Subject: Remote control humanoid toy robot, 60,000 a year

Hello,

We sell toys online under our own brand and want a remote control humanoid robot for children from six. It should travel over hard floors and tables at 0.12 m/s or more, forward, back and turning on the spot. It obeys our existing 2.4 GHz remote, or a hand waved 80 mm in front of its chest. It lights up and plays songs and recordings. It must stand on an 8 degree slope.

Children will want to pose it: arms 120 degrees up in front and 60 degrees out to the side, elbows bent 80 degrees, hips swung 20 degrees each way and knees bent 20. Poses must hold with the power off.

It ships standing in a carton of 350 x 190 x 110 mm inside, and the packed carton must survive 1 m drops. Keep the toy under 500 g. Broken limbs and dead drives cause most of our returns. Allow for EN 71-1's 90 N pull on a hand and on the head, and for a child forcing a limb or pressing the body with 15 N. We repair returned toys, so a failed motor must be replaceable with an ordinary screwdriver.

Our freight papers cover a single 3.7 V lithium cell. We want an hour of play at an average of 2 W, charging by USB-C, and no driving while it charges.

The factory cost should be about 12 dollars, without remote and lead. The maker is a toy moulder with a hand assembly line. Its toolroom builds two-part moulds with one slide at most, and it can't weld plastics.

Please tell us what you would build.

Regards,
Product manager

**Design reasoning**

**What hands, floor and carton ask**

At the 500 g limit the toy weighs 4.9 N. That is little; a child is the real load. With 15 N at the sole, 145 mm below the hip, a hip stop sees 2.2 N m. With 15 N at a fingertip, 126 mm from the shoulder, the shoulder sees 1.9 N m. The 90 N pull runs through every joint of the arm. So the stops, journals and clamps set the sizes.

**Gliding instead of walking**

A walking robot must carry its weight on one leg. With the legs 32.5 mm off centre that takes 4.9 N x 32.5 mm = 0.16 N m at the hip, about the stall torque of a micro servo. Six or more such servos would also eat much of the 12 dollars. So the robot glides on wheels hidden in its boots, and the limbs are posed by hand. Only two motors remain.

One motor in the body would need shafts through posable hips and knees. Instead each boot has its own motor and wheel, and the robot steers by their difference in speed. A rubber-like TPE tyre of 24 mm runs toward the heel, and a roller of 16 mm runs 55 mm ahead of it. The roller is hard acetal, so it skids sideways when the robot turns on the spot.

**Fitting a motor into a shin**

Across the foot, a 130-size motor with its shaft and plug would take about 44 mm, the whole inside width. It therefore stands upright in the shin, and its 8-tooth pinion drives a 24-tooth crown wheel. Three spur stages follow, 10:28, 10:28 and 10:30, for 70.6 to 1 in all.

Speed sets this ratio. At 9,000 rpm, less 5 % for the bridge, the wheel turns at 121 rpm: π x 24 mm x 121/60 = 152 mm/s. Torque is ample. Turning on the spot asks most, about 7 mN m a wheel with half the weight on skidding rollers. The motor gives 0.9 mN m x 70.6 x 0.65 = 41 mN m.

The gears alternate between acetal and nylon so that unlike plastics mesh. They are moulded, since 120,000 of each a year is no number to cut. The stepped steel axle is headed from wire for the same reason.

**Saving the gears from small hands**

A child will press the toy down and push it, and that drives the gears backwards. The wheel is therefore free on its axle. An O-ring squeezed between the wheel and a pressed-on hub drives it, and should slip at about 0.1 N m. That is twice the 0.048 N m that the motor gives at its current limit. At slip, the output gear's teeth carry 0.1 N m / 7.5 mm = 13 N.

**Arms that slip, legs that click**

Arms need free poses, so shoulder swing, shoulder spread, arm swivel and elbow are held by squeezed O-rings. Even with an arm's estimated 22 g all at the fingertip, it would need 0.022 x 9.81 x 0.126 = 0.027 N m; I aim for 0.07. A joint that slips also gives way in a dropped carton before it breaks.

Legs carry the robot, and both must stand alike. A springy acetal ring clicks into flutes 22.5 degrees apart at hip and knee. With the hip one click forward and the knee one click back, the sole stays level. The same ring serves all four joints.

With both legs clicked forward and the arms down, the robot's centre of mass lies about 123 mm up and only 12 mm ahead of where the rear wheels touch the floor. On wheels alone it would tip back at arctan(12/123) = 5.6 degrees, and the brief asks for 8. So each boot has a skid moulded under its heel, 16 mm behind that point and 1 mm clear of the floor. The robot leans back by arctan(1/16) = 3.6 degrees until the skids touch, and tips over them at arctan(28/122) = 12.9. That leaves a slope of about 9 degrees. Arms swung back 45 degrees move the centre of mass back by about 44/410 x 63 mm x sin 45° = 5 mm, which leaves only 7.

With the 90 N pull along a straight, hanging arm, the highest stress that I find is in the shoulder link, where its 8 mm hollow journal meets its bearing in the torso: 90 N x 21.5 mm / 45 mm³ = 43 MPa. A fingertip forced against the spread stop asks a little more there: 15 N x 139 mm / 45 mm³ = 46 MPa. Acetal yields at about 60, so the links are acetal and not ABS. The head hangs on a T-shaped stem with about 20 mm² of ledge: 4.5 MPa.

**Shells from simple moulds**

Without complex moulds or welding, each hollow body becomes two screwed halves. They are ABS, with walls of 1.6 mm where loaded and 1.4 on the lighter shells. Polystyrene is cheaper, but brittle, and would come back as returns. Colours are moulded in, so nothing needs painting to tell the pieces apart.

Eight pieces that could have been left and right serve both sides, among them both links, the forearm halves and the leg frame halves; all but the elbow link are turned half round for it. That saves eight moulds. Only four mouldings need a slide: the head's back for its stem, and the two links and hip journal for their bores.

The pelvis takes the hip stops, whose torque prises its halves apart. One screw holds it above the hip axis and two cemented pegs below.

**One cell, no loose leads**

An hour at 2 W needs 2 Wh. A 500 mAh cell holds 1.85, so I take 600 mAh, or 2.2 Wh. It lies on foam tape in the back. The estimated peak of 1.5 A stays under the 1.8 A of its 3 C grade. While USB-C is connected, a MOSFET on the charge board parts the robot from the cell.

The main board stands behind the chest, where two infrared emitters and a receiver look out through three separate opaque hoods. Twelve LEDs light the face and four the chest ring. A 27 mm speaker sits in the backpack.

The motor leads run through the waist, the hollow hip journals and the leg frames. A journal's bore is 4.5 mm, and the motor plug, 4.1 across its corners, passes it. Each kind of lead has its own plug series, so a repairer can't put a motor's lead in the cell's or the speaker's socket.

**Closing it up and opening it again**

Drives, legs, arms and head are built first, each closed with screws. Pelvis, arms and head then lie in the torso's front, the leads are plugged in, and the back goes on with four screws. For a dead motor, one leg is clicked forward and the other back, which clears the five screws inside each boot. The drive then lifts out and unplugs, and two more screws open its case.

**Check against the brief**

- Carton: met; the robot is 310 high, 169 wide and 91 deep, in 350 x 190 x 110.
- Mass: 410 g by estimate against 500; to be weighed.
- Speed: met by calculation at 3.7 V, 0.15 m/s against 0.12. At 3.0 V it is 0.123, too close to call; to be measured, and the gear reduction lowered if it falls short.
- Turning on the spot: torque is ample; skidding to be tested.
- Slope of 8 degrees: with legs straight and arms down I expect the toes to lift at about 10, and the heel skids then to catch the robot; to be tested. With both legs clicked forward the rear wheels stand 20 mm further forward, and the robot leans back on its heel skids. I expect about 9 there, but 7 with the arms swung back: missed, so the skids must reach further back. Nor is it shown that the robot won't roll: unpowered, each drive must hold 4.0 N x sin 8° x 12 mm / 2 = 3.3 mN m, or it needs a brake. Both to be tested too.
- Poses: met. Arms rise 150 degrees (asked: 120) and spread to 76 (60), elbows bend 90 (80), hips 22.5 each way (20), knees 22.5 (20).
- Holding poses: to be tested, also after wear.
- Pull of 90 N, 15 N forcing and pressing, the clutch's slip and carton drops: to be tested. The arms' hollow journals and the hands' 3 mm tangs have the least margin.
- Play: 2.2 Wh / 2 W = 1.1 h, met by calculation with a fresh cell.
- Single 3.7 V cell, USB-C and no driving on charge: met.
- Remote, sound and lights: provided for. Hand at 80 mm: to be tested.
- Motor replacement by screwdriver: not shown yet. Spare motors must come with pinion and socket fitted. The pressed-on clutch hub also ties wheel, lid and output gear together, around the gears that trap the pinion; a trial must show that these come out, or the hub needs a screw.
- Moulds with one slide at most, no welding: met.
- Cost: not costed; to be priced against the 12 dollars before release. Two brushed motors, hand-posed joints, shared moulds and moulded-in colour serve it.

The trade-offs are mine. The gear cases clear the floor by only 1.9 mm, and the heel skids by 1, so carpet is out. One bent leg stands 4 mm short, so the robot drives properly only with its legs alike. There are no encoders, so moves are timed and drift. The cemented pelvis doesn't reopen, and 45 screws are a lot of hand work.

design.py (build123d, millimetres) builds the pieces and their assembly, and ends with product, the parts list, where each made piece names the folder of its shop programs. Its other words: bodies: what moves as one, the first standing still; joins: how the copies of a body hold; joints: a tree, each at 0 in the pose drawn; stops: copies that meet at the end of a range; couples: gears, screws, belts and cables; followers: pushed along until they touch; rolls: how it runs on the floor; cables: drawn only; order: each copy with the way it comes from, and how far; show: about six seconds of the product at work; along: threaded on before the wire is fixed; bends: pressed aside as the other moves; yearly: how many are made in a year; spec: the ratings, loads, sizes and flows of such a product; drives: what moves each axis. Part 1 of 3:

FILE: design.py
"""Remote-control humanoid toy, 310 mm tall: twelve posing joints, and a geared drive wheel in each boot."""
import math
from bisect import bisect
from functools import cache
from itertools import accumulate
from typing import NamedTuple

from build123d import *


# ---------------------------------------------------------------- skeleton
HEIGHT = 310
WAIST_Z = 168                        # the torso's origin
HEAD_Y, HEAD_Z = -3, 257.5           # the head's origin: its parting plane, on top of the collar
SHOULDER_X, SHOULDER_Z = 49, 235.5
SWING_TILT = 10                      # the swing axis rises outward
ARM_SPREAD = 14                      # the arms as they hang
ARM_OFFSET = 3                       # the arm's centre line lies outside the shoulder pivot
SWIVEL_DOWN, ELBOW_DOWN, WRIST_DOWN = 24, 50, 88     # along the arm, from the shoulder pivot
LEG_X, HIP_Z, KNEE_Z, SOLE_Z = 32.5, 150, 97, 4.5
THIGH = HIP_Z - KNEE_Z
SWING, SPREAD, SWIVEL, ELBOW = (-45, 150), (-8, 62), (-90, 90), (0, 90)
CLICK = 22.5                         # from flute to flute of the hip and knee detents
HIP, KNEE = (-CLICK, CLICK), (0, CLICK)

# ---------------------------------------------------------------- mouldings in general
WALL, THIN, RIB = 1.6, 1.4, 1.2      # loaded shells, light shells, ribs
DRAFT, SHUT_OFF = 1, 3.5             # on walls; on the edges of windows, where the mould's halves shut on each other
PLAY = 0.1                           # a side, between mouldings that locate each other
PEG, PEG_HOLE = 2, 2.2               # locating pegs
LEAD_IN, BEARING_PLAY = 0.3, 0.15    # the chamfer at a bore's mouth; on the diameter, at hip and knee
FAR = 40                             # bosses and ribs run this far, and end in the wall

# ---------------------------------------------------------------- head
# Rows of a skin: height, from and to along the parting, depth from the parting, fullness (2 an ellipse, 4 nearly square).
HEAD_WIDTHS = [(0, 9.5), (2.5, 12.2), (5, 14.2), (12, 18.3), (24, 22), (33, 23.3), (38, 22.8), (43, 21), (46.5, 18.6), (49, 15.3), (51.2, 10.8), (HEIGHT - HEAD_Z, 3.5)]
HEAD_DEPTHS = {-1: [6.5, 10.3, 12.2, 14.2, 15.5, 15.5, 14.8, 12.8, 9.8, 7, 4.2, 1.5], 1: [12.5, 17, 20.5, 25, 28.5, 29, 28.3, 25.7, 22.6, 19, 14, 5]}
HEAD_FULLNESS = {-1: 2.7, 1: 2.3}
SCOOP = [(2, 7.2, 3), (FAR, 6, 0), (FAR, 34, 0), (4, 31.5, 4)]               # y, z, corner radius: the hollow behind the face
BRIM = [(28.5, -19.5, 19.5, 20, 2.3), (34.5, -21.5, 21.5, 25, 2.3), (39, -20.5, 20.5, 24.5, 2.3)]      # the band that is set back under the cap
FACE = [(0, 1.2, 15), (12.7, 4.6, 13), (18.2, 19, 60), (21.2, 41, 8.5), (0, 46, 45), (-21.2, 41, 8.5), (-18.2, 19, 60), (-12.7, 4.6, 13)]
FACE_RING, FACE_FLOOR = 2.7, -6.8    # the lit outline's width; the floor of its pocket
BAR_LENGTH, BAR_HEIGHT, BAR_Z = 31, 3.2, 32.8
FACE_BOARD_Y = FACE_FLOOR + THIN
FACE_BOARD = [(3, 6.3), (3, 2.2), (8.8, 3.9), (12.6, 7.3), (15, 11.3), (16.4, 15), (19.1, 25.5), (19.9, 37.2), (17.2, 41.1), (12, 43.2), (4, 44.4)]      # its left half
# The left half's LEDs, five under the outline and one under the bar: x, z, and the angle at which the lit line runs there
FACE_LEDS = [(6.2, 4.3, 17), (14.6, 13.3, 69), (17.7, 25.7, 82), (17.8, 38.2, 121), (6.4, 42.9, 172), (8.5, BAR_Z, 180)]
FACE_LED_WINDOW, FACE_RESISTOR = (3.4, 3.6), 1.7      # each LED's resistor lies this far inward of it
FACE_SCREW_Z, FACE_PLUG_Z, FACE_PIN_WINDOW = (14.5, 26), 38.3, (6, 3)
STEM_WIDTH, STEM_HEAD, STEM_FOOT = 10, 13.6, 3.6   # the head's T-stem
NECK_D, NECK_BORE, COLLAR_RING = 18.4, 15.6, 23

# ---------------------------------------------------------------- torso
# Chest and belly meet in a crease. Rows: height, half width, depth, fullness of the flanks, half width of the flat middle, and the angle of its two creases.
CHEST = [(z, -a, a, *rest) for z, a, *rest in [
    (-4, 32, 26.5, 3.9, 15.3, 16), (20, 32, 26.5, 3.9, 15.3, 16), (40, 32, 26.5, 3.9, 15.3, 16), (46, 33.8, 26.5, 3.4, 15.6, 15), (52, 38.3, 26.5, 2.6, 16.2, 13),
    (57, 40, 26.2, 2.3, 16.6, 11), (65, 39.5, 24.3, 2.3, 16.8, 9), (72, 38.3, 20.8, 2.3, 16.8, 7), (77, 36, 15.5, 2.3, 15, 5), (80, 31, 11.5, 2.3, 12.5, 4), (82.7, 22, 7, 2.3, 9, 3)]]
BELLY = [(z, -a, a, *rest) for z, a, *rest in [
    (0.3, 15.5, 15, 2, 13.5, 45), (7, 23.8, 21, 2.2, 14.5, 34), (13.3, 29.2, 26.5, 2.6, 14.8, 28), (19, 32.8, 31.5, 2.8, 14.8, 26), (30, 39, 41, 2.8, 14.8, 20)]]
TORSO_BOTTOM, TORSO_TOP = BELLY[0][0], CHEST[-1][0]
SHOULDER_FACE = 12                   # from the shoulder pivot to the torso
TROUGH_Z = 72.8
TROUGH = [(-15.5, TROUGH_Z, 5), (15.5, TROUGH_Z, 5), (26, 90, 0), (-26, 90, 0)]      # the collar's bed
PORT_D, PORT_PITCH, PORT_Z = 9.3, 10.9, 65
PORTS = [k * PORT_PITCH for k in (-1, 0, 1)]
WINDOW_D, WINDOW_Y, WINDOW_DOME = 6.7, -21.6, (2, 0.9)      # the ports' windows: their face, and the radius and height of its dome
RECEIVER_ROOM = (4.8, 8.2, 1.7)      # for the infrared receiver's feet
RING_WIDTH, RING_HEIGHT, RING_Z, RING_BAND = 28, 37.5, 38.8, 3.3
RING_FACE, RING_PLATE, RING_LEG_X, PANEL_PEG_X = -27.2, -23.6, 15.8, 7.2
MIC_Z, DOTS_Z, KEY_Z, KEY_D = 43.5, 38, 30.8, 6.4
POWER_Z, POWER_WIDTH, POWER_HEIGHT = 15.7, 14.5, 5.8
KEY_FLANGE = -22.6
INSERT = (17.5, 13.5, 45, 6)         # half length, bottom, top, corner radius
INSERT_BACK, INSERT_TAB = 25.2, (22, 37)
PACK = [(-22.5, 10.5, 11), (22.5, 10.5, 11), (22.5, 69.5, 8), (0, 72.4, 60), (-22.5, 69.5, 8)]
PACK_DECK, PACK_TOP, PANEL_TOP = 27, 32.5, 35
PANEL = [(-16.5, 17, 9), (16.5, 17, 9), (16.5, 58, 4), (-16.5, 58, 4)]
GRILLE_D = 1.7
GRILLE = [(0, 37.7), (0, 32.8), *((s * x, z) for s in (1, -1) for x, zs in ((5.3, (34.6, 29.3, 25.3, 21.6)), (10.3, (31.6, 27.2, 22.9))) for z in zs)]
VENTS, VENT_PITCH, VENT_SIZE = 4, 4.8, (3.2, 1.3)      # in the panel's lower edge
USB_X, USB_Z = 12, 49                # USB Type-C receptacle, shell 8.94 x 3.26, in an opening of 9.6 x 3.9
PACK_PEGS = [(-12, 65), (12, 65)]
WAIST = (10, 7, 2.3)                 # the pelvis's spigot: half width, half depth, flange
WAIST_SCREW = (18.5, 9.5)            # the torso's lower screws
WAIST_EAR = [(8.6, 20.6, 0), (14.5, 20.6, 0), (23, 27.8, 2.7), (19, 32, 2.7), (8.6, 23.5, 0)]      # on the pelvis, for those screws to clamp

# ---------------------------------------------------------------- electrics
BOARD = 1.2
MAIN_Y = -15                         # the main board's front face
MAIN_BOARD = [(-12, 11.3), (12, 11.3), (22.5, 17), (22.5, 70.3), (-22.5, 70.3), (-22.5, 17)]
MAIN_HOLES = [(-19.3, 59.5), (19.3, 59.5), (-18.5, 21.5), (18.5, 21.5)]
MAIN_PLUGS = {"left motor": (8, 16), "right motor": (-8, 16), "supply": (16, 48), "speaker": (-16, 48), "face": (0, 55.5)}
CHEST_LEDS = [(s * 10.5, RING_Z + t * 8.5) for s in (1, -1) for t in (1, -1)]
CHARGE_Y = PACK_DECK - WALL          # the charge board's rear face
CHARGE_BOARD = (-14.5, 16, 43.6, 62.8)
CHARGE_HOLES = [(-11, 53), (5, 53)]
CHARGE_PLUGS = {"cell": (-9, 59), "out": (10, 59)}
CHARGE_LED, GLOW_D, GLOW_WALL = (-3, 53), 4, 0.9      # it glows through a thin place in the backpack
SWITCH_SIZE, SWITCH_CASE, SWITCH_HEIGHT, SWITCH_BUTTON, KEY_TRAVEL = 6, 3.5, 5, 3.5, 0.3
KEY_PLAY = 0.4                       # a key is free by this much, so that it never holds its switch down
# JST PH, XH and SH, and Molex PicoBlade: pitch, width, depth, height, height mated. The SH plug is 4.1 across its corners, and passes the hip's bore.
PLUG_SIZES = {"Connector": (2, 5.9, 4.5, 6, 8), "Power connector": (2.5, 7.4, 5.75, 7, 9.8), "Motor plug": (1, 4, 2.9, 4.25, 6.3), "Speaker plug": (1.25, 4.25, 3.2, 4.2, 5.7)}
PLUGS = {"Connector": ("face", "face board"), "Power connector": ("supply", "cell", "out"), "Motor plug": ("left motor", "right motor", "left boot", "right boot"),
         "Speaker plug": ("speaker",)}      # a series for each job, so that no lead fits where it would do harm
CELL, CELL_Z, TAPE, TAPE_SIZE = (43, 6, 25), 28.8, 4, (30, 18, 2)
CELL_GUARD = (3, 4)                  # the protection board at the end of the 40 mm pouch: length, thickness
SPEAKER_PAD, SPEAKER_PAD_D = 2, 12
SPEAKER_D, SPEAKER_DEPTH, SPEAKER_Z = 27, 5, 33
LEAD_HOLE, LEAD_HOLE_D = (-17.5, 46), 5.6      # the speaker's plug passes it
LEAD_D, POWER_LEAD_D = 0.8, 1.4      # 28 and 22 AWG

# ---------------------------------------------------------------- pelvis and legs
# Pelvis: depth, half width, bottom, top, lower and upper corner radius.
PELVIS = [(0, 18.2, -18.5, 17.9, 7, 4.5), (14.5, 17.9, -18.2, 17.6, 7, 4.5), (19.5, 16.4, -14.6, 14.6, 11.5, 3.2), (21, 15.7, -13, 10.5, 13, 2.5)]
PELVIS_PEGS, PELVIS_PEG = [(-6, -12.5), (6, -12.5)], (3, 5)      # cemented, so that the hips' stops can't prise the halves apart
HIP_BLOCK = [(-20.3, -16, 0), (20.3, -16, 0), (20.3, 8.7, 3), (0, 15.7, 14), (-20.3, 8.7, 3)]
HIP_HALF, HIP_BOTTOM = 10, -12.3
HIP_DRUMS = {1: (23, 12.8), -1: (25, 13.3)}  # outer cap and inner drum: diameter, reach from the leg's centre
HIP_SHIELDS, HIP_SHIELD_Z, HIP_SHIELD_TOP = [(8.8, 0.4), (5.7, 0.85)], -1, 6      # U-shaped steps on the block's two faces: radius, height
HIP_BUTTON = (3, 1.3)                # and the round one on them
STEM_HALF, STEM_DEPTH, KNEE_BARREL = 9.7, 9, 22
DUCT_HALF, DUCT_REACH = 3.6, 15      # the knee's wire duct is also its stop lug
HIP_JOURNAL, HIP_SQUARE, HIP_BORE = 10, 8, 4.5
HIP_PILOT, HIP_PILOT_END, LEAD_SLOT = 9, 6.6, 2.6     # the journal's second bearing, in the outer half
HIP_LUG = (10, 30, 3.3)              # the journal's stop lug: radius, half angle, reach into the outer half
FLUTED_D, FLUTE_R, FLUTE_DEPTH = 12.8, 1.3, 0.3
NOSE_R, NOSE_PRELOAD = 1.2, 0.15
DETENT_D, DETENT_WALL, DETENT_WIDTH, DETENT_KEY, DETENT_POCKET = 17.4, 1.3, 6, 2.4, 18.6
THIGH_ROWS = [(-56, -11, 17, 11.4, 3), (-52, -14, 17, 12.3, 3), (-47, -16.3, 17, 13.4, 3.3), (-42, -17, 17, 13.8, 3.6), (-16.5, -17, 17, 13.8, 3.6), (-12.6, -14, 14, 12, 4)]
THIGH_HEM = [(-20, -52.7), (20, -46.5)]
THIGH_BADGE = (2.8, -43, -24)        # half width, bottom, top
BAND = 0.6                           # the sole's band stands proud of the foot
FOOT = [(SOLE_Z + BAND, -47.2, 40.7, 22.6, 3), (6.8, -48, 41.5, 23.4, 3), (14, -47.8, 41.1, 23.3, 3), (22, -46.4, 39.9, 22.8, 3), (29, -43.5, 38, 22.2, 3),
        (34, -39.5, 35.5, 21.3, 3), (38, -34.5, 32.5, 19.3, 3), (40.5, -28.5, 28, 15, 3), (41.7, -22, 20, 8, 3)]
# The shin's rows go on with the half width of its front face, that face's crown, and how far back the bevel beside it ends.
SHIN = [(24, -16.5, 35, 20.5, 3.2, 15, 1.3, 10.5), (39, -17, 32.4, 20.5, 3.2, 14.6, 1.3, 10), (56, -18, 27.5, 20.3, 3.2, 14, 1.3, 9.5), (72, -19, 23, 19.4, 3.2, 13.1, 1.3, 9),
        (81, -18.8, 21, 18.3, 3.2, 12.4, 1.4, 8), (86, -17.6, 20, 17.2, 3.2, 11.7, 1.6, 6.5), (89.5, -15.5, 19, 15.6, 3.2, 10.5, 1.6, 5.2), (92, -13, 18, 13.2, 3.2, 8.5, 1.3, 4.3)]
CUFF = [(87.8, -3, 23.6, 12.6, 3.6), (92, -3, 23.6, 12.6, 3.6), (95.5, -3, 23.2, 12.2, 3.6)]
CUFF_WINDOW = (3, 15.5, 19.5)        # in the cuff's top: half width, from and to
SPINE = [(12, 64, 0), (23, 64, 0), (23, 92.5, 0), (12, 92.5, 0)]
SOLE_BAND = [(-60, 0, 0), (50, 0, 0), (50, 13.5, 0), (19, 13.5, 0), (12, 22, 0), (-26, 22, 0), (-30, 13.5, 0), (-60, 13.5, 0)]
SOLE_TAB = [(-14, 11, 0), (14, 11, 0), (9, 17, 0), (-9, 17, 0)]
HEEL_SKID, SKID_HALF = (38.5, 40.5, 1), 7            # from and to along the foot, and its height over the floor; half its width
ANKLE_X, ANKLE_Y, ANKLE_Z, ANKLE_LEAN = 24.3, 8, 34, 6
KNEE_DISC, KNEE_HALF, KNEE_SLOT_ANGLE = 19.5, 16.7, 30

# ---------------------------------------------------------------- wheel drive
WHEEL_D, WHEEL_WIDTH, WHEEL_X, WHEEL_Y, RIM_D = 24, 9.7, 3.4, 24, 20
RIM_RIBS, RIM_RIB_R, RIM_RIB_AT = 12, 0.7, RIM_D / 2 - 0.3
TYRE_SHOULDER, TYRE_STRETCH, TYRE_ROOM = 0.6, 0.1, 1.2      # on the radius; the room is from the unstretched tread
ROLLER_D, ROLLER_WIDTH, ROLLER_Y, ROLLER_PIN = 16, 12.7, -31, 35
SHAFT, SHAFT_LENGTH, SHAFT_GRIP, PIN_PLAY, SHAFT_PLAY = 2, 12, 0.06, 0.05, 0.15
PIN_ROOM = SHAFT_LENGTH + 0.6        # from floor to floor of a gear pin's blind holes; ISO 2338 allows it 0.5 either way on its length
AXLE_BEARING, AXLE_GUARD = 2.85, 3   # the lid's bearing ends here; the boot's boss round the axle's tip only catches it under a heavy push
AXLE_FROM, AXLE_LENGTH, AXLE_CHAMFER, AXLE_KNURLS = -9.5, 27, 0.3, ((3, 8), (19, 23.3))
AXLE_BODY, AXLE_SHOULDERS = 3, (9.35, 18.3)          # its thick middle, from its inner end
CLUTCH_Z, CLUTCH_DEPTH, CLUTCH_LENGTH = 0.9, 2.5, 5.5      # the clutch hub's face from the wheel's middle, its reach into the socket, and its length
MODULE, SHIFT, BACKLASH = 0.5, 0.25, 0.08
MOTOR_TEETH, CROWN_TEETH, PINION_TEETH, WHEEL_TEETH, OUTPUT_TEETH = 8, 24, 10, 28, 30
CASE_X, CASE_WALL, CASE_DEPTH = -4.5, 1.5, 8.1       # its parting in the boot; its wall; its room under the parting
TRAIN_ANGLE = 152                    # the train climbs forward from the axle
OUTPUT_SPAN, STAGE_SPAN = MODULE * (PINION_TEETH + OUTPUT_TEETH) / 2, MODULE * (PINION_TEETH + WHEEL_TEETH) / 2
GEAR_FACE, PINION_FACE, END_PLAY = 2, 3, 0.15
THIRD_X, SECOND_X, CROWN_X = -4.9, -2.4, 0.1         # where each gear's pinion meets its wheel
GEAR_HUB, THIRD_BOSS = 3.8, 1.5      # the spur gears' hubs; the lid's boss for the third pin stands inward, since the wheel runs outside it
CROWN_DISC, CROWN_TOOTH, CROWN_HUB = 1.5, 1.1, 2.9
CROWN_BACK_PLAY = 0.05               # the motor's pinion pushes the crown wheel back by no more than this
CASE_PEGS, CASE_PEG_END, CASE_CUP = [(-11.3, 44), (-39, 20)], 4.2, 2.2      # pegs that guide the lid on; cups that seat the drive on the boot's bosses
MOTOR_X, MOTOR_RISE = 4.3, 13.8      # the motor's axis from the parting, and its face above the crown wheel's pin
MOTOR_D, MOTOR_FLATS, MOTOR_LENGTH, MOTOR_SHAFT, MOTOR_TAB = 20, 15, 25, 9.5, 6.5
MOTOR_BOARD, MOTOR_BACK = (8, 16, 1), 3              # the board on its tabs, and that board's face behind the can
MOTOR_RPM = 9000

# ---------------------------------------------------------------- arms
UPPER_ARM = [(-23.8, -7.1, 13.1, 10.4, 2.5), (-14, -7, 13.1, 10.5, 2.5), (-9, -7.2, 12.9, 10.5, 2.5), (-5, -9, 12.4, 10.5, 2.6), (0, -10.2, 11.3, 10.5, 2.8),
             (3.5, -9.6, 9.8, 10.3, 3), (7, -7.4, 7.4, 9.5, 3), (9.2, -4.3, 4.3, 8, 3), (10, -2, 2, 6.5, 3)]
UPPER_ARM_FLAT = [(15, -14.5), (11.1, -10.6), (10.4, 0), (9.7, 10)]      # the step, and the flat that runs up from it to the slot: x, z
SLEEVE = [(-16.8, -8.3, 8.3, 8.3, 2.5), (-14.2, -10.2, 10.2, 10.2, 2.5), (-11, -10.3, 10.3, 10.3, 2.5), (-0.1, -10.1, 10.1, 10.3, 2.5)]
FOREARM = [(z, -a, a, b, 2.9) for z, a, b in [(-37.9, 7.6, 7.3), (-36, 8.8, 8.5), (-30, 9.7, 9.5), (-20, 10.6, 10.4), (-11.8, 10.8, 10.5), (0, 10.8, 10.4), (10, 10.8, 10.2)]]
FORK = [(13, -13, 0), (8.8, -8.2, 0), (8.8, 1.8, 4), (3.9, 6.7, 4)]      # the forearm's top from the side: step, flat and gable; y, z, corner radius
LINK_DISC, TONGUE_R, TONGUE_WIDTH = 21.5, 8.5, 7
ELBOW_R, ELBOW_WIDTH, ELBOW_EDGE = 7, 9.4, 0.8      # the elbow link's barrel, and the radius of its edges
ELBOW_NECK_D, ELBOW_NECK_Y = 8, 2.2  # its round neck stands back from the pivot, so that the arm bends square
ELBOW_SILL = ELBOW_NECK_Y - ELBOW_NECK_D / 2         # neck and heel meet the forearm at this height
ELBOW_HEEL = 8.5
JOURNAL, JOURNAL_BORE, FLANGE = 8, 4.8, 12         # swing and swivel
BEARING_END, FLANGE_END = 3.3, 6.7                 # along that journal
O_RING_CORD, O_RING_GAP = 1.5, 1.2   # squeezed by a fifth at least
SWING_SEAT = (JOURNAL / 2 + O_RING_GAP, 2)         # radius and depth: this ring is squeezed onto its journal
SWIVEL_SEAT = (6, 0.9)               # this one is squeezed along the arm, so that it doesn't prise the halves apart
SWING_LUG, SWIVEL_LUG = (10, 30), (7.7, 3)         # reach, and half angle or half width
STOP_WEB = 2.1
PIVOT_D, EYE_D, HUB_R, PAD_R = 5.2, 5.6, 4.1, (3.9, 5.6)      # spread and elbow
TONGUE_HALF, SLOT_END = 10.1, -3     # half the height of the tongue's neck; the angle at which the upper arm's slot ends
PLAQUE_X, PLAQUE_Z, PLAQUE_SIZE = 12.7, -9.7, (10, 21.5)      # the raised oval on the forearm
TANG = (3, 9, 8)                     # the hand's: thickness, width, height of its eye
# Hand, below the wrist: height, outer and inner face, half width.
PALM = [(-20, 6.3, -1.4, 9.8), (-15, 6.5, -1.7, 10.3), (-8, 6.7, -2.5, 9.7), (-3, 6.7, -4.4, 8), (-0.1, 6.6, -5.3, 6.8)]
FINGER = [(-37.6, -9, -11.6, 1), (-36.3, -4.4, -12.2, 2), (-34.5, -0.7, -11, 2.3), (-32.5, 2.4, -7.8, 2.45), (-30, 4, -3.3, 2.5), (-28, 4.5, -1.6, 2.5), (-24, 5.1, -1.1, 2.5), (-18, 5.4, -0.6, 2.5)]
FINGER_PITCH, THUMB_Y = 4.3, -11.2
KNUCKLES, CREASE = (-21.5, -26.5, -31), 0.35
THUMB = [(-21, 3.5, 1.5, 1), (-19.5, 4.8, 0, 2.3), (-12, 5.1, -0.5, 3.2), (-6, 4.5, -0.8, 3.2), (-3.5, 2.6, 0, 1.6)]


# ================================================================ modelling helpers
def spot(axis, u, v, h):
    """The point at h along an axis, with u and v on the other two."""
    return Vector({"x": (h, u, v), "y": (u, h, v), "z": (u, v, h)}[axis])


def polar(r, angle):
    return r * math.cos(math.radians(angle)), r * math.sin(math.radians(angle))


def lean(length, angle=DRAFT):
    return abs(length) * math.tan(math.radians(angle))


def oblong(u0, u1, v0, v1, r=0):
    return [(u0, v0, r), (u1, v0, r), (u1, v1, r), (u0, v1, r)]


def outline(axis, corners, h, inset=0):
    """A closed wire at h through corners (u, v, radius), anticlockwise, drawn in by inset."""
    points, ends = [Vector(u, v) for u, v, _ in corners], []
    for k, (p, (_, _, r)) in enumerate(zip(points, corners)):
        a, b = (p - points[k - 1]).normalized(), (points[(k + 1) % len(points)] - p).normalized()
        turn = math.atan2(a.cross(b).Z, a.dot(b))
        inward = Vector(-a.Y - b.Y, a.X + b.X).normalized()
        p += inward * (inset / math.cos(turn / 2))
        r = math.copysign(max(r - inset * math.copysign(1, turn), 0.2), turn) if r else 0
        reach = r * math.tan(turn / 2)
        ends.append([spot(axis, q.X, q.Y, h) for q in (p - a * reach, p + inward * (r / math.cos(turn / 2) - r), p + b * reach)])
    edges = []
    for this, following in zip(ends, ends[1:] + ends[:1]):
        if (this[0] - this[2]).length > 1e-6:
            edges.append(Edge.make_three_point_arc(*this))
        if (this[2] - following[0]).length > 1e-6:
            edges.append(Edge.make_line(this[2], following[0]))
    return Wire(edges)


def stack(axis, corners, layers):
    """One outline lofted through layers (h, inset)."""
    return Solid.make_loft([outline(axis, corners, h, inset) for h, inset in layers], ruled=True)


def prism(axis, corners, h0, h1, draft=DRAFT, inset=0):
    """An outline drawn from h0 to h1; it narrows by draft, or widens if that is negative."""
    return stack(axis, corners, [(h0, inset), (h1, inset + lean(h1 - h0, draft))])


def turned(axis, u, v, profile):
    """A profile of (radius, h) revolved about a line along the axis."""
    face = Face(Wire.make_polygon([spot(axis, u + r, v, h) for r, h in profile]))
    return Solid.revolve(face, 360, Axis(spot(axis, u, v, 0), spot(axis, 0, 0, 1)))


def post(axis, u, v, d, h0, h1, draft=0.6):
    """A round boss or hole of diameter d at h0; it narrows toward h1 by draft, or widens if that is negative."""
    return turned(axis, u, v, [(0, h0), (d / 2, h0), (d / 2 - lean(h1 - h0, draft), h1), (0, h1)])


def beyond(axis, side, h=0):
    """All that lies past h on that side."""
    return prism(axis, oblong(-200, 200, -200, 200), h, h + side * 200, 0)


def faired(rows, count):
    """Rows at even steps, on curves that pass through the given ones and never overshoot them."""
    steps = [math.hypot(b[0] - a[0], max(abs(v - u) for u, v in zip(a[1:4], b[1:4]))) for a, b in zip(rows, rows[1:])]
    rates = [[(v - u) / h for u, v in zip(a, b)] for a, b, h in zip(rows, rows[1:], steps)]
    slopes = [rates[0], *([2 * p * q / (p + q) if p * q > 0 else 0 for p, q in zip(a, b)] for a, b in zip(rates, rates[1:])), rates[-1]]
    run, out = [0, *accumulate(steps)], []
    for i in range(count):
        s = i * run[-1] / (count - 1)
        k = min(bisect(run, s), len(steps)) - 1
        t, h = (s - run[k]) / steps[k], steps[k]
        out.append([(1 + 2 * t) * (1 - t) ** 2 * a + t * (1 - t) ** 2 * h * p + t * t * (3 - 2 * t) * b + t * t * (t - 1) * h * q
                    for a, b, p, q in zip(rows[k], rows[k + 1], slopes[k], slopes[k + 1])])
    return out


def arch(half, high, n):
    """Thirteen points (across, height) at even steps over half a superellipse whose flanks have draft."""
    turns = [k * math.pi / 200 for k in range(201)]
    rise = [abs(math.sin(t)) ** (2 / n) if 0 < k < 200 else 0 for k, t in enumerate(turns)]
    fine = [Vector((half - lean(high * r, 1.5)) * math.copysign(abs(math.cos(t)) ** (2 / n), math.cos(t)), high * r) for t, r in zip(turns, rise)]
    run = [0, *accumulate((b - a).length for a, b in zip(fine, fine[1:]))]
    spots = [(bisect(run, s := run[-1] * k / 12) - 1, s) for k in range(1, 12)]
    return [fine[0], *(fine[i] + (fine[i + 1] - fine[i]) * ((s - run[i]) / (run[i + 1] - run[i])) for i, s in spots), fine[-1]], run[-1] / 12


def rounded(at, half, high, inset, n):
    """A section in one curve; at(across, height) places its points."""
    points, step = arch(half, high, n)
    ways = [(at(-lean(1, 1.5), way) - at(0, 0)) * step for way in (1, -1)]
    return [Edge.make_spline([at(p.X, p.Y) for p in points], ways, parameters=list(range(13)), scale=False)]


def flat_faced(at, half, high, inset, n, flat, crease):
    """A section with a flat middle, from whose creases the flanks fall away."""
    flat = min(flat - lean(inset, crease / 2), half - 2)
    knee = high - lean(half - flat, crease)
    rim, corner, edge, full = Vector(half, 0), Vector(half - lean(knee, 1.5), knee), Vector(flat, high), (2 ** (-1 / n) - 0.5) * 8 / 3
    flank = [rim, rim + (corner - rim) * full, edge + (corner - edge) * full, edge]
    return [Edge.make_bezier(*(at(p.X, p.Y) for p in flank)), Edge.make_line(at(flat, high), at(-flat, high)), Edge.make_bezier(*(at(-p.X, p.Y) for p in flank[::-1]))]


def bevelled(at, half, high, inset, n, face, crown, bevel):
    """A section that is round behind, and has a crowned front face with a flat bevel beside it."""
    points, step = arch(half, high, n)
    end = bevel - 0.5 * inset - half
    rise = lambda u: high * (1 - (abs(u) / (half - lean(high, 1.5))) ** n) ** (1 / n)
    flank = [*points[:7], *(Vector(end * k / 3, rise(end * k / 3)) for k in (1, 2, 3))]
    crease = Vector(crown - half, face - 0.3 * inset)
    ways = [at(-lean(1, 1.5), 1) - at(0, 0), at(end - 0.1, rise(end - 0.1)) - at(end, rise(end))]
    return [Edge.make_spline([at(p.X, p.Y) for p in flank], [way.normalized() * size for way, size in zip(ways, (step, -end / 3))], parameters=list(range(10)), scale=False),
            Edge.make_line(at(end, rise(end)), at(crease.X, crease.Y)),
            Edge.make_bezier(at(crease.X, crease.Y), at(lean(crease.Y / 2, 1.5) - half, crease.Y / 2), at(-half, 0))]


def skin(rows, axis, side, inset=0, count=22, section=rounded):
    """Half a sculpted body, lofted up through rows, on that side of its parting plane and inset under the surface.
    It reaches a little past the parting, and its two flat ends have draft."""
    fine, past = faired(rows, 200), 0.2 + 0.3 * max(inset, 0)
    levels = [r[0] for r in fine]

    def row(z):
        k = min(max(bisect(levels, z), 1), len(fine) - 1)
        t = min(max((z - levels[k - 1]) / (levels[k] - levels[k - 1]), 0), 1)
        return [a + (b - a) * t for a, b in zip(fine[k - 1], fine[k])]

    sections, low, top = [], levels[0], levels[-1]
    for level, *_ in faired(rows, count):
        share = (level - low) / (top - low)
        z = level + inset * (1 - 2 * share)
        ball = [(row(z + dz), depth) for dz, depth in (polar(inset, a) for a in range(0, 181, 6))]
        inner = min if inset >= 0 else max
        u0, u1, high = -inner(-r[1] - d for r, d in ball), inner(r[2] - d for r, d in ball), inner(r[3] - d for r, d in ball)
        tip = lean(1) * (1 - 2 * share)
        base = spot(axis, (u0 + u1) / 2, z - tip * past, -side * past)
        curves = section(lambda u, h: base + spot(axis, u, tip * h, side * h), (u1 - u0) / 2, high + past, inset, *row(z)[4:])
        sections.append(Wire([*curves, Edge.make_line(curves[-1] @ 1, curves[0] @ 0)]))
    return Solid.make_loft(sections)


def limb(rows, y=0, n=2, count=14):
    """A slim whole body, lofted up through rows (height, outer face, inner face, half width)."""
    sections = []
    for z, x1, x0, half in faired(rows, count):
        points, _ = arch(half, (x1 - x0) / 2, n)
        ring = [Vector((x0 + x1) / 2 + way * p.Y, y + way * p.X, z) for way in (1, -1) for p in points[:-1]]
        sections.append(Wire([Edge.make_spline(ring[6:] + ring[:6], periodic=True, parameters=list(range(25)))]))
    return Solid.make_loft(sections)


def joined(first, *others):
    return first.fuse(*others)


def stadium(u, v, width, height):
    return oblong(u - width / 2, u + width / 2, v - height / 2, v + height / 2, min(width, height) / 2)


def sector(r0, r1, a0, a1):
    """Corners of a piece of a ring."""
    angles = [a0 + (a1 - a0) * k / 4 for k in range(5)]
    return [(*polar(r1, a), 0) for a in angles] + [(*polar(r0, a), 0) for a in angles[::-1]]


def strip(a, b, width, r=0):
    """Corners of a bar from a to b."""
    way = (Vector(*b) - Vector(*a)).normalized()
    across, over = Vector(-way.Y, way.X) * (width / 2), way * r
    ends = Vector(*a) - over - across, Vector(*b) + over - across, Vector(*b) + over + across, Vector(*a) - over + across
    return [(p.X, p.Y, r) for p in ends]


def tube(axis, u, v, hole, d, h0, h1):
    """A hollow boss with its tip at h0; it thickens toward its root at h1."""
    return turned(axis, u, v, [(hole / 2, h0), (d / 2, h0), (d / 2 + lean(h1 - h0, 0.6), h1), (max(hole / 2 - lean(h1 - h0, 0.55), 0.3), h1)])


def bore(axis, u, v, d, mouth, end):
    """A plain hole with a lead-in at its mouth."""
    r, lead_in = d / 2, math.copysign(LEAD_IN, end - mouth)
    return turned(axis, u, v, [(0, mouth), (r + LEAD_IN, mouth), (r, mouth + lead_in), (r, end), (0, end)])


def rib(axis, corners, tip, side):
    """A rib from its tip out to the wall on that side."""
    return prism(axis, corners, tip, side * FAR, -0.6)


def cut(*tools):
    add(list(tools), mode=Mode.SUBTRACT)


def hollow(room, axis, side, fittings):
    """Hollows the part in hand, leaves the fittings standing in it, and trims it at the parting; fittings may reach across."""
    cut(room.cut(*fittings))
    cut(beyond(axis, -side))
    across = [f & beyond(axis, -side) for f in fittings if min(side * v.center().dot(spot(axis, 0, 0, 1)) for v in f.vertices()) < -0.01]
    if across:
        add(across)


class Screw(NamedTuple):
    """A tapping screw along an axis. Its head is on that side; boss and well meet at seat, or clamp what fills gap."""
    axis: str
    u: float
    v: float
    side: int
    d: float = 2.3
    length: float = 8
    seat: float = 0
    gap: float = 0
    floor: float = WALL
    spigot: float = 1
    pivot: float = 0      # the diameter of a boss that a joint turns on

    @property
    def boss_d(self):
        return self.pivot or round(2.1 * self.d, 1)

    @property
    def well_d(self):
        return round(2.1 * self.d + 0.1, 1)

    def at(self, h):
        return self.seat + self.side * h

    def boss(self):
        return tube(self.axis, self.u, self.v, round(0.78 * self.d, 1), self.boss_d, self.seat, -self.side * FAR)

    def well(self):
        """The tube that the screw is sunk in."""
        return post(self.axis, self.u, self.v, self.well_d + 2 * RIB, self.at(self.gap - self.spigot), self.at(FAR + 10), -0.6)

    def recess(self):
        """The room for head and shank, and the pilot that the boss's tip enters."""
        r, hole, head, pilot = self.well_d / 2, self.d / 2 + 0.15, self.at(self.gap + self.floor), self.boss_d / 2 + PLAY
        mouth = self.at(self.gap - self.spigot - 0.3)
        start = [(0, mouth), (pilot + 0.15, mouth), (pilot, self.seat), (hole, self.seat)] if self.spigot else [(0, mouth), (hole, mouth)]
        return turned(self.axis, self.u, self.v, [*start, (hole, head), (r, head), (r + lean(FAR + 10, 0.6), self.at(FAR + 10)), (0, self.at(FAR + 10))])

    def hole(self):
        return post(self.axis, self.u, self.v, self.d + 0.3, self.at(-0.5), self.at(self.gap + self.floor + 0.5), 0)

    def place(self, hand=1):
        at, way = spot(self.axis, self.u, self.v, self.at(self.gap + self.floor)), spot(self.axis, 0, 0, self.side)
        return Plane((hand * at.X, at.Y, at.Z), z_dir=(hand * way.X, way.Y, way.Z)).location


def fastening(screws, side):
    """The wells or bosses that these screws need in the half on that side."""
    return [s.well() if s.side == side else s.boss() for s in screws]


def recesses(screws, side):
    return [s.recess() for s in screws if s.side == side]


def dowel(axis, u, v, side, male, d=PEG, length=3):
    """A locating peg with a lead-in, or its socket."""
    r, hole, foot = d / 2, d + 2 * PLAY, max(d / 2 + 0.3, 1.6)
    if not male:
        return tube(axis, u, v, hole, hole + 2.1, 0, side * FAR)
    return turned(axis, u, v, [(radius, side * h) for radius, h in [(0, -length), (r - 0.3, -length), (r, 0.4 - length), (r, 0.1), (foot, 0.1), (foot + 0.5, FAR), (0, FAR)]])


def peg(axis, u, v, root, tip):
    way, r = math.copysign(0.3, root - tip), PEG / 2
    return turned(axis, u, v, [(0, root), (r, root), (r, tip + way), (r - 0.3, tip), (0, tip)])


# ================================================================ screws, each in its own link's frame
SMALL = dict(d=2, floor=THIN)
PLAIN = dict(d=2, spigot=0, floor=BOARD)
HEAD_SCREWS = [Screw("y", 0, 3.4, 1, length=6, seat=1, **SMALL), Screw("y", 0, 47.2, 1, length=6, seat=2, **SMALL)]
FACE_SCREWS = [Screw("y", 0, z, 1, seat=FACE_FLOOR, gap=THIN, **PLAIN) for z in FACE_SCREW_Z]
TORSO_SCREWS = [*(Screw("y", s * 23, 76.6, 1, seat=1) for s in (1, -1)),
                *(Screw("y", s * WAIST_SCREW[0], WAIST_SCREW[1], 1, length=10, seat=-WALL, gap=2 * WALL, spigot=0) for s in (1, -1))]
MAIN_SCREWS = [Screw("y", x, z, 1, seat=MAIN_Y - gap, gap=gap, **PLAIN) for (x, z), gap in zip(MAIN_HOLES, (THIN, THIN, 0, 0))]
PACK_SCREWS = [Screw("y", s * 18.7, 23, -1, 2, 6, PACK_DECK, floor=WALL + 0.4, spigot=0) for s in (1, -1)]
CHARGE_SCREWS = [Screw("y", x, z, -1, seat=PACK_DECK, gap=WALL, **PLAIN) for x, z in CHARGE_HOLES]
PELVIS_SCREW = Screw("y", 0, 7.3, 1, length=10, seat=-8, floor=2.4)
HIP_SCREWS = [Screw("x", s * 15.5, 1.5, -1, seat=-1) for s in (1, -1)]
THIGH_SCREW = Screw("x", 0, -28.5, -1, seat=2)
CASE_MOUNTS = [Screw("x", y, z, -1, length=10, seat=CASE_X + CASE_WALL, gap=2 * CASE_WALL, spigot=0) for y, z in ((19, 56), (-23, 35.3))]
BOOT_SCREWS = [Screw("x", 0, KNEE_Z, -1), *(Screw("x", y, 8.3, -1, seat=-1) for y in (-44.8, 38.7)), *CASE_MOUNTS]
CASE_SCREWS = [Screw("x", y, z, 1, 2, 6, floor=CASE_WALL, spigot=0) for y, z in ((-5.5, 18), (-33.5, 2.7))]
SHOULDER_SCREW = Screw("y", 0, 0, 1, seat=TONGUE_WIDTH / 2 + PLAY + 1, pivot=PIVOT_D, **SMALL)
SLEEVE_SCREW = Screw("y", 0, -7.5, 1, seat=1, **SMALL)
ELBOW_SCREW = Screw("x", 0, 0, -1, seat=-ELBOW_WIDTH / 2 - PLAY - 1, pivot=PIVOT_D, **SMALL)
WRIST_SCREW = Screw("x", 0, ELBOW_DOWN - WRIST_DOWN + TANG[2], -1, seat=-TANG[0] / 2 - PLAY - 1, **SMALL)

SHOULDER_SEAT = Pos(SHOULDER_X, 0, SHOULDER_Z - WAIST_Z) * Rot(0, -SWING_TILT, 0)      # the left shoulder link in the torso


# ================================================================ head
# A body with inset 0 is the outer surface; with the wall's thickness it is the room inside. Side -1 is the front half, 1 the back.
@cache
def head_skin(side, inset=0):
    return skin([(z, -a, a, b, HEAD_FULLNESS[side]) for (z, a), b in zip(HEAD_WIDTHS, HEAD_DEPTHS[side])], "y", side, inset, 28)


def face_pocket(inset=0):
    return prism("y", FACE, FACE_FLOOR + inset, -20, -DRAFT, -inset)


def light_bar(h0, h1, inset=0, draft=DRAFT):
    return prism("y", stadium(0, BAR_Z, BAR_LENGTH, BAR_HEIGHT), h0, h1, draft, inset)


@cache
def head_body(side, inset=0):
    if side < 0:
        return head_skin(side, inset).cut(face_pocket(inset))
    return joined(head_skin(side, inset).cut(prism("x", SCOOP, -30, 30, 0, -inset)), skin(BRIM, "y", side, inset, 8))


FACE_LAMPS = [(s * x, z, s * angle) for s in (1, -1) for x, z, angle in FACE_LEDS]


def inward_of(x, z, angle, by):
    dx, dz = polar(by, angle + 90)
    return x + dx, z + dz


def neck_notch():
    """The way for the face leads."""
    return prism("y", oblong(2.6, 5.4, -1, 3.2), 1, -2.6)


@cache
def make_head_front():
    with BuildPart() as part:
        add(head_body(-1))
        fillet([edge for edge in part.edges() if edge.bounding_box().max.Y < FACE_FLOOR - 0.5], 0.5)      # the rim round the face
        hollow(head_body(-1, THIN), "y", -1, [*fastening(HEAD_SCREWS, -1), rib("y", oblong(-2, 2, 0, HEAD_SCREWS[0].v - 1), 0, -1)])
        cut(neck_notch(), *(s.hole() for s in FACE_SCREWS))
        with BuildSketch(Plane.XZ.offset(-FACE_BOARD_Y - 0.1)):
            with Locations(*(Location(inward_of(x, z, angle, FACE_RESISTOR / 2), angle) for x, z, angle in FACE_LAMPS)):
                RectangleRounded(*FACE_LED_WINDOW, 0.5)      # windows for the LEDs and their resistors
            with Locations((0, FACE_PLUG_Z)):
                SlotOverall(*FACE_PIN_WINDOW)                # and for the socket's pins
        extrude(amount=THIN + 0.2, mode=Mode.SUBTRACT)
    return part.part


def head_stem():
    """The T-stem that the torso's halves close on, and its bore: a closed tube bears a twist of the head."""
    under, w, t = WAIST_Z + TROUGH_Z - WALL - PLAY - HEAD_Z, STEM_WIDTH / 2, STEM_HEAD / 2
    corners = [(-t, under - STEM_FOOT, 0), (t, under - STEM_FOOT, 0), (t, under, 0), (w, under, 0), (w, 0.8, 0), (-w, 0.8, 0), (-w, under, 0), (-t, under, 0)]
    return prism("y", corners, 0, -2 * HEAD_Y), prism("z", oblong(WALL - w, w - WALL, WALL, -2 * HEAD_Y - WALL, 0.5), -0.8, -FAR, -0.55)


@cache
def make_head_back():
    stem, channel = head_stem()
    with BuildPart() as part:
        add(head_body(1))
        hollow(head_body(1, WALL), "y", 1, [*fastening(HEAD_SCREWS, 1), rib("y", oblong(-2.8, 2.8, HEAD_SCREWS[1].v, HEIGHT - HEAD_Z), 1.3, 1)])
        add(stem)
        cut(channel, *recesses(HEAD_SCREWS, 1))
    return part.part


@cache
def make_face_guide():
    """The lit outline and bar, on one plate."""
    plate = FACE_FLOOR - RIB
    with BuildPart() as part:
        add(prism("y", FACE, FACE_FLOOR, -20, inset=PLAY))
        add(head_skin(-1, -0.3), mode=Mode.INTERSECT)
        cut(prism("y", FACE, plate, -21, -DRAFT, FACE_RING).cut(light_bar(plate + 0.5, -22)))
        with BuildSketch(Plane.XZ.offset(-FACE_FLOOR)):
            with Locations(*((s.u, s.v) for s in FACE_SCREWS)):
                Circle(FACE_SCREWS[0].boss_d / 2 + 0.2)
            with Locations((0, FACE_PLUG_Z)):
                SlotOverall(*FACE_PIN_WINDOW)
        extrude(amount=RIB, mode=Mode.SUBTRACT)
    return part.part


def face_window(inset=0):
    return prism("y", FACE, FACE_FLOOR - RIB - PLAY, -20, inset=FACE_RING + PLAY + inset)


@cache
def make_face_plate():
    with BuildPart() as part:
        add(face_window())
        add(head_skin(-1, -0.1), mode=Mode.INTERSECT)
        cut((head_skin(-1, THIN) & prism("y", FACE, -2, -21, inset=FACE_RING + RIB)).cut(*(s.boss() for s in FACE_SCREWS)))
        add([s.boss() & beyond("y", 1, FACE_FLOOR - RIB - PLAY) for s in FACE_SCREWS])
        cut(light_bar(FACE_FLOOR, -21, -PLAY - 0.1, 0.6))
    return part.part


# ================================================================ torso
@cache
def torso_skin(side, inset=0):
    chest, belly = (skin(rows, "y", side, inset, count, flat_faced) for rows, count in ((CHEST, 34), (BELLY, 10)))
    return chest.cut(beyond("z", -1, BELLY[-2][0] + 5).cut(belly))


@cache
def torso_whole(inset):
    half = torso_skin(1, inset) & beyond("y", 1)
    return joined(half, half.mirror(Plane.XZ))


def both_shoulders(*shapes):
    left = [shape.moved(SHOULDER_SEAT) for shape in shapes]
    return left + [shape.mirror(Plane.YZ) for shape in left]


@cache
def torso_body(side, inset=0):
    x = -SHOULDER_FACE - PLAY - inset
    flat = prism("z", [(x + lean(2), -side * 2, 0), (x - lean(30), side * 30, 0), (10, side * 30, 0), (10, -side * 2, 0)], -22, 22, 0)
    body = torso_skin(side, inset).cut(*both_shoulders(flat), prism("y", TROUGH, -side * 2, side * 32, -DRAFT, -inset))
    return joined(body, prism("y", PACK, PACK_DECK - inset, 17, -DRAFT, inset + 0.2)) if side > 0 else body


def journal_bore(axis, u, v, face, way, seat):
    """The seat of a friction O-ring, and behind it the bearing of a journal that enters at face."""
    (seat_r, depth), bearing = seat, JOURNAL / 2 + 0.15
    return turned(axis, u, v, [(r, face + way * h) for r, h in [(0, -1), (seat_r, -1), (seat_r, depth), (bearing, depth + 0.1), (bearing, BEARING_END + 0.2), (0, BEARING_END + 0.2)]])


def insert_outline():
    half, bottom, top, r = INSERT
    taper = lean(half, SHUT_OFF)      # top and bottom lean away from the torso's seam
    return [(-half, bottom + taper, r), (0, bottom, 0), (half, bottom + taper, r), (half, top - taper, r), (0, top, 0), (-half, top - taper, r)]


def torso_notches(side):
    """Openings that cross the parting: neck, waist, shoulders and the side inserts."""
    half, depth, _ = WAIST
    neck = prism("y", oblong(-STEM_WIDTH / 2 - PLAY, STEM_WIDTH / 2 + PLAY, TROUGH_Z - 3, TROUGH_Z + 1), -side, side * (PLAY - HEAD_Y), 0.6)
    if side < 0:
        neck = joined(neck, prism("y", oblong(0.4, 3.6, TROUGH_Z - 3, TROUGH_Z + 1), -1, -6.2, 0.6))      # the face leads
    waist = prism("y", oblong(-half - PLAY, half + PLAY, -1, 2.6, 0), -side, side * depth)
    window = prism("x", insert_outline(), INSERT_BACK - PLAY, 36, 0, -PLAY)
    groove = prism("y", oblong(INSERT_BACK - PLAY, INSERT_BACK + RIB + PLAY, INSERT_TAB[0] - 0.3, INSERT_TAB[1] + 0.3), side * 16, side * (INSERT[0] + 2.4), 0.5)
    return [neck, waist, window, window.mirror(Plane.YZ), groove, groove.mirror(Plane.YZ), *both_shoulders(journal_bore("x", 0, 0, -SHOULDER_FACE, -1, SWING_SEAT))]


def torso_fittings(side):
    inner = -SHOULDER_FACE - BEARING_END
    bearing = prism("y", oblong(inner, -SHOULDER_FACE, -7, 7), 0, side * FAR, -0.6)
    holder = rib("y", oblong(INSERT_BACK - PLAY - RIB, 34, INSERT_TAB[0] - 1.6, INSERT_TAB[1] + 1.6), side * 14.5, side)
    webs = [rib("y", strip((s.u, s.v), (0.8 * s.u, s.v + 3.2), 4.6), side * 0.2, side).cut(post("y", s.u, s.v, 3, -FAR, FAR, 0)) for s in TORSO_SCREWS[:2] if side < 0]
    return [*fastening(TORSO_SCREWS, side), *webs, *both_shoulders(bearing), holder, holder.mirror(Plane.YZ)]


def ring_outline():
    return stadium(0, RING_Z, RING_WIDTH, RING_HEIGHT)


def power_outline():
    return stadium(0, POWER_Z, POWER_WIDTH, POWER_HEIGHT)


@cache
def make_torso_front():
    pads = [rib("y", oblong(s * x - w, s * x + w, z - h, z + h), y, -1) for s in (1, -1)
            for x, w, z, h, y in ((RING_LEG_X - 0.6, 2, RING_Z, 6, RING_PLATE - 0.05), (POWER_WIDTH / 2 + 0.6, 1.6, POWER_Z, 1.4, KEY_FLANGE - KEY_PLAY))]
    with BuildPart() as part:
        add(torso_body(-1))
        hollow(torso_body(-1, WALL), "y", -1, [*torso_fittings(-1), *(s.boss() for s in MAIN_SCREWS), *pads])
        cut(*torso_notches(-1))
        cut(prism("y", ring_outline(), -21, -29, -0.6, -PLAY), prism("y", power_outline(), -21, -29, -0.6, -0.2))
        cut(*(post("y", x, PORT_Z, PORT_D + PLAY, -17, -29, -0.6) for x in PORTS))
    return part.part


def swing_stops():
    """A web in the back half; the shoulder link's lug meets its lower edge or its front edge."""
    x, flank = -SHOULDER_FACE - FLANGE_END, -90 - SWING[0] + SWING_LUG[1] + 0.5
    sweep = [post("x", 0, 0, FLANGE + 0.6, x - 2, x + 4, 0), prism("x", [(0, 0, 0), (0, -20, 0), (60, -20, 0), (*polar(60, flank), 0)], x - 2, x + 4, 0)]
    return both_shoulders(rib("y", oblong(x, x + STOP_WEB, -8, 18), 0, 1).cut(*sweep))


@cache
def make_torso_back():
    w, _, h = (size / 2 + 0.4 for size in CELL)
    lip = CHARGE_Y - TAPE - 4
    cradle = [rib("y", oblong(-14, 14, CELL_Z + s * (h + RIB / 2) - RIB / 2, CELL_Z + s * (h + RIB / 2) + RIB / 2), lip, 1) for s in (1, -1)]
    cradle.append(rib("y", oblong(w, w + RIB, CELL_Z - 7.5, CELL_Z + 8), lip, 1))      # at the cell's plain end only
    pads = [post("y", s.u, s.v, s.well_d, s.at(s.floor), FAR, -DRAFT) for s in PACK_SCREWS]
    with BuildPart() as part:
        add(torso_body(1))
        hollow(torso_body(1, WALL), "y", 1, [*torso_fittings(1), *swing_stops(), *cradle, *pads])
        cut(*torso_notches(1))
        cut(*recesses(TORSO_SCREWS, 1), *(s.hole() for s in PACK_SCREWS + CHARGE_SCREWS))
        with BuildSketch(Plane.XZ.offset(-PACK_DECK - 1)):
            with Locations((USB_X, USB_Z)):
                RectangleRounded(6.4, 11, 1)
            with Locations(*CHARGE_PLUGS.values()):
                SlotOverall(7, 3.6)                   # the sockets' pins
            with Locations(LEAD_HOLE):
                Circle(LEAD_HOLE_D / 2)              # the speaker's leads
            with Locations(CHARGE_LED):
                Circle(GLOW_D / 2)
            with Locations(*PACK_PEGS):
                Circle(PEG_HOLE / 2)
        extrude(amount=WALL + 1.2, mode=Mode.SUBTRACT)
    return part.part


@cache
def pack_body(inset=0):
    foot, top, panel = PACK_DECK - bool(inset), PACK_TOP - inset, PANEL_TOP - inset
    return joined(stack("y", PACK, [(foot, inset + 0.4), (top - 2.2, inset + 0.6), (top - 0.7, inset + 1.3), (top, inset + 2.8)]),
                  stack("y", PANEL, [(top - 1, inset), (panel - 0.8, inset + 0.3), (panel, inset + 1.1)]))


def pack_vents():
    (width, height), edge = VENT_SIZE, PANEL[0][1]
    places = [(k - (VENTS - 1) / 2) * VENT_PITCH for k in range(VENTS)]
    return [prism("y", oblong(x - width / 2, x + width / 2, edge - height / 2, edge + height / 2, 0.3), PACK_TOP - WALL, PANEL_TOP + 1, -0.6) for x in places]

@cache
def make_backpack():
    r = SPEAKER_D / 2 + PLAY
    guides = [rib("y", strip(*((x, z + SPEAKER_Z) for x, z in (polar(r, a), polar(r + 3, a))), RIB), PANEL_TOP - WALL - 3.5, 1) for a in (90, 190, 270, 350)]
    posts = [post("y", x, z, 3.4, PACK_DECK, FAR, -0.6) for x, z in PACK_PEGS]
    with BuildPart() as part:
        add(pack_body())
        cut(pack_body(WALL).cut(*(s.boss() for s in PACK_SCREWS + CHARGE_SCREWS), *guides, *posts))
        add([peg("y", x, z, PACK_DECK, PACK_DECK - WALL) for x, z in PACK_PEGS])
        cut(*(post("y", s.u, s.v, 1.5, PACK_DECK + 1, PACK_TOP - 0.95) for s in PACK_SCREWS))      # room for the screws' tips
        cut(post("y", *CHARGE_LED, GLOW_D, PANEL_TOP - WALL - 0.1, PANEL_TOP - GLOW_WALL, 10), *pack_vents())
        with BuildSketch(Plane.XZ.offset(-PANEL_TOP)):
            with Locations(*GRILLE):
                Circle(GRILLE_D / 2)
            with Locations((USB_X, USB_Z)):
                SlotOverall(9.6, 3.9, rotation=90)
        extrude(amount=WALL + 0.2, mode=Mode.SUBTRACT)
        with BuildSketch(Plane.XZ.offset(-PACK_TOP)) as crescent:      # the arched recess over the panel
            with BuildLine():
                ThreePointArc((-13.5, 60.5), (0, 62.8), (13.5, 60.5))
                Line((13.5, 60.5), (13.5, 65))
                ThreePointArc((13.5, 65), (0, 67.8), (-13.5, 65))
                Line((-13.5, 65), (-13.5, 60.5))
            make_face()
            fillet(crescent.vertices(), 1.2)
        extrude(amount=0.5, mode=Mode.SUBTRACT)
    return part.part


def collar_neck(inset=0):
    top, neck, ring = HEAD_Z - WAIST_Z, NECK_D / 2 - inset, COLLAR_RING / 2 - inset
    return turned("z", 0, 0, [(0, 76), (ring + 3.6, 76), (ring + 0.8, 82.2), (ring, 85.4 - inset), (neck + 0.1, 86.2 - inset), (neck, top + bool(inset)), (0, top + bool(inset))])


def collar_bed():
    return prism("y", TROUGH, -2 * FAR, 2 * FAR, 0)


@cache
def make_collar():
    with BuildPart() as part:
        add(torso_whole(-0.3))
        add(collar_bed(), mode=Mode.INTERSECT)
        add(collar_neck())
        cut(torso_whole(RIB), collar_neck((NECK_D - NECK_BORE) / 2))
        centring = prism("z", oblong(-RIB / 2, RIB / 2, PLAY - HEAD_Y, NECK_BORE / 2 + 0.5), HEAD_Z - WAIST_Z - 0.4, TORSO_TOP, 0.6)
        add([centring, centring.mirror(Plane.XZ)])      # ribs that centre it on the head's stem
    return part.part


@cache
def make_side_insert():
    with BuildPart() as part:
        add(prism("x", insert_outline(), INSERT_BACK, 36))
        add(torso_whole(-0.3), mode=Mode.INTERSECT)
        add(prism("x", oblong(-INSERT[0] - 2.2, INSERT[0] + 2.2, *INSERT_TAB, 1), INSERT_BACK, INSERT_BACK + RIB, 0))      # tabs
        cut(torso_whole(RIB) & prism("x", insert_outline(), INSERT_BACK - 1, 36, inset=THIN))
    return part.part


def receiver_room(grow=0):
    width, height, depth = RECEIVER_ROOM
    return prism("y", oblong(-width / 2, width / 2, PORT_Z - height / 2, PORT_Z + height / 2, 0.4), MAIN_Y, MAIN_Y - depth - grow, inset=-grow)


@cache
def make_sensor_bezel():
    """Three opaque hoods; they reach the board and keep the emitters from the receiver."""
    r, seat = PORT_D / 2, WINDOW_D / 2 + 0.04
    hood = [(0, MAIN_Y + 1), (r - RIB, MAIN_Y + 1), (seat, WINDOW_Y), (r - 1.7, WINDOW_Y), (r - 1.2, -28), (0, -28)]
    with BuildPart() as part:
        add([post("y", x, PORT_Z, PORT_D, MAIN_Y, -27, 0.6) for x in PORTS])
        add(torso_skin(-1, -0.3), mode=Mode.INTERSECT)
        add(receiver_room(RIB))
        with BuildSketch(Plane.XZ.offset(-MAIN_Y)):
            with Locations((0, PORT_Z)):
                Rectangle(2 * PORT_PITCH, 5)
            for s, screw in zip((-1, 1), MAIN_SCREWS):
                add(Face(outline("z", strip((s * PORT_PITCH, PORT_Z), (screw.u, screw.v), 5.4, 2.7), 0)))
                with Locations((screw.u, screw.v)):
                    Circle(screw.d / 2 + 0.1, mode=Mode.SUBTRACT)
        extrude(amount=THIN)
        cut(*(turned("y", x, PORT_Z, hood) for x in PORTS), receiver_room())
    return part.part


@cache
def make_sensor_window():
    """Cemented into a hood from behind; z points out of the chest."""
    r, (dome, rise) = WINDOW_D / 2, WINDOW_DOME
    with BuildPart() as part:
        with BuildSketch(Plane.XZ):
            with BuildLine():
                Polyline((0, rise), (0, -RIB), (r, -RIB), (r, 0), (dome, 0))
                TangentArc((0, rise), (dome, 0), tangent=(1, 0))
            make_face()
        revolve(axis=Axis.Z)
        cut(beyond("x", 1, r - 0.25))      # a flat for the gate
    return part.part


@cache
def make_chest_ring():
    back = RING_PLATE + THIN
    with BuildPart() as part:
        add(stack("y", ring_outline(), [(back, 0), (RING_FACE + 0.6, 0.08), (RING_FACE, 0.7)]))
        add(prism("y", oblong(-RING_LEG_X - 1.4, RING_LEG_X + 1.4, RING_Z - 4.5, RING_Z + 4.5, 1), back, RING_PLATE, 0))      # ears
        add([post("y", s * RING_LEG_X, RING_Z, 2.4, back, MAIN_Y) for s in (1, -1)])      # legs on the board
        cut(prism("y", ring_outline(), RING_PLATE, RING_FACE - 1, -DRAFT, RING_BAND))
        with BuildSketch(Plane.XZ.offset(-back)):
            with Locations((0, (KEY_Z + MIC_Z) / 2)):
                SlotCenterToCenter(MIC_Z - KEY_Z, 9.4, rotation=90)
            with Locations((PANEL_PEG_X, RING_Z), (-PANEL_PEG_X, RING_Z)):
                Circle(PEG_HOLE / 2)
        extrude(amount=THIN, mode=Mode.SUBTRACT)
    return part.part


@cache
def make_chest_panel():
    face, edge = RING_FACE - 0.2, RING_BAND + PLAY
    with BuildPart() as part:
        add(stack("y", ring_outline(), [(RING_PLATE, edge), (face + 0.5, edge + 0.06), (face, edge + 0.7)]))
        cut(prism("y", ring_outline(), RING_PLATE + 1, face + THIN, inset=edge + RIB))
        add([peg("y", s * PANEL_PEG_X, RING_Z, face + 1, RING_PLATE + THIN + 0.6) for s in (1, -1)])
        with BuildSketch(Plane.XZ.offset(-face)):
            with Locations((0, KEY_Z)):
                Circle(KEY_D / 2 + 0.2)
            with Locations((0, MIC_Z)):
                Circle(1.4)
        extrude(amount=-THIN, mode=Mode.SUBTRACT)
        with BuildSketch(Plane.XZ.offset(-face)):
            with Locations((0, DOTS_Z)), PolarLocations(1.8, 3, 90):
                Circle(1.2)
        extrude(amount=-0.4, mode=Mode.SUBTRACT)
    return part.part


def key_fork(axis, v, root, button):
    """A key's stem: it presses the switch's button home, and its two prongs straddle the button clear of the case."""
    way = math.copysign(1, button - root)
    tip, half = button + way * (SWITCH_HEIGHT - SWITCH_CASE - 2 * KEY_TRAVEL), SWITCH_BUTTON / 2 + 0.15
    return prism(axis, oblong(-3.05, 3.05, v - 0.8, v + 0.8), root, tip, 0.6).cut(prism(axis, oblong(-half, half, v - 2, v + 2), button, tip + way))


@cache
def make_round_key():
    """Its origin is on the switch; z points out of the chest."""
    r, flange = KEY_D / 2, MAIN_Y - SWITCH_HEIGHT - RING_FACE + 0.2 - THIN - KEY_PLAY
    with BuildPart() as part:
        with BuildSketch(Plane.XZ):
            Polygon((0, flange - 1.1), (r + 1, flange - 1.1), (r + 1, flange), (r, flange), (r - 0.05, flange + 2.8), (0, flange + 2.8), align=None)
        revolve(axis=Axis.Z)
        fillet(part.edges().filter_by(GeomType.CIRCLE).sort_by(Axis.Z)[-1], 1)
        add(key_fork("z", 0, flange - 1, 0))
    return part.part
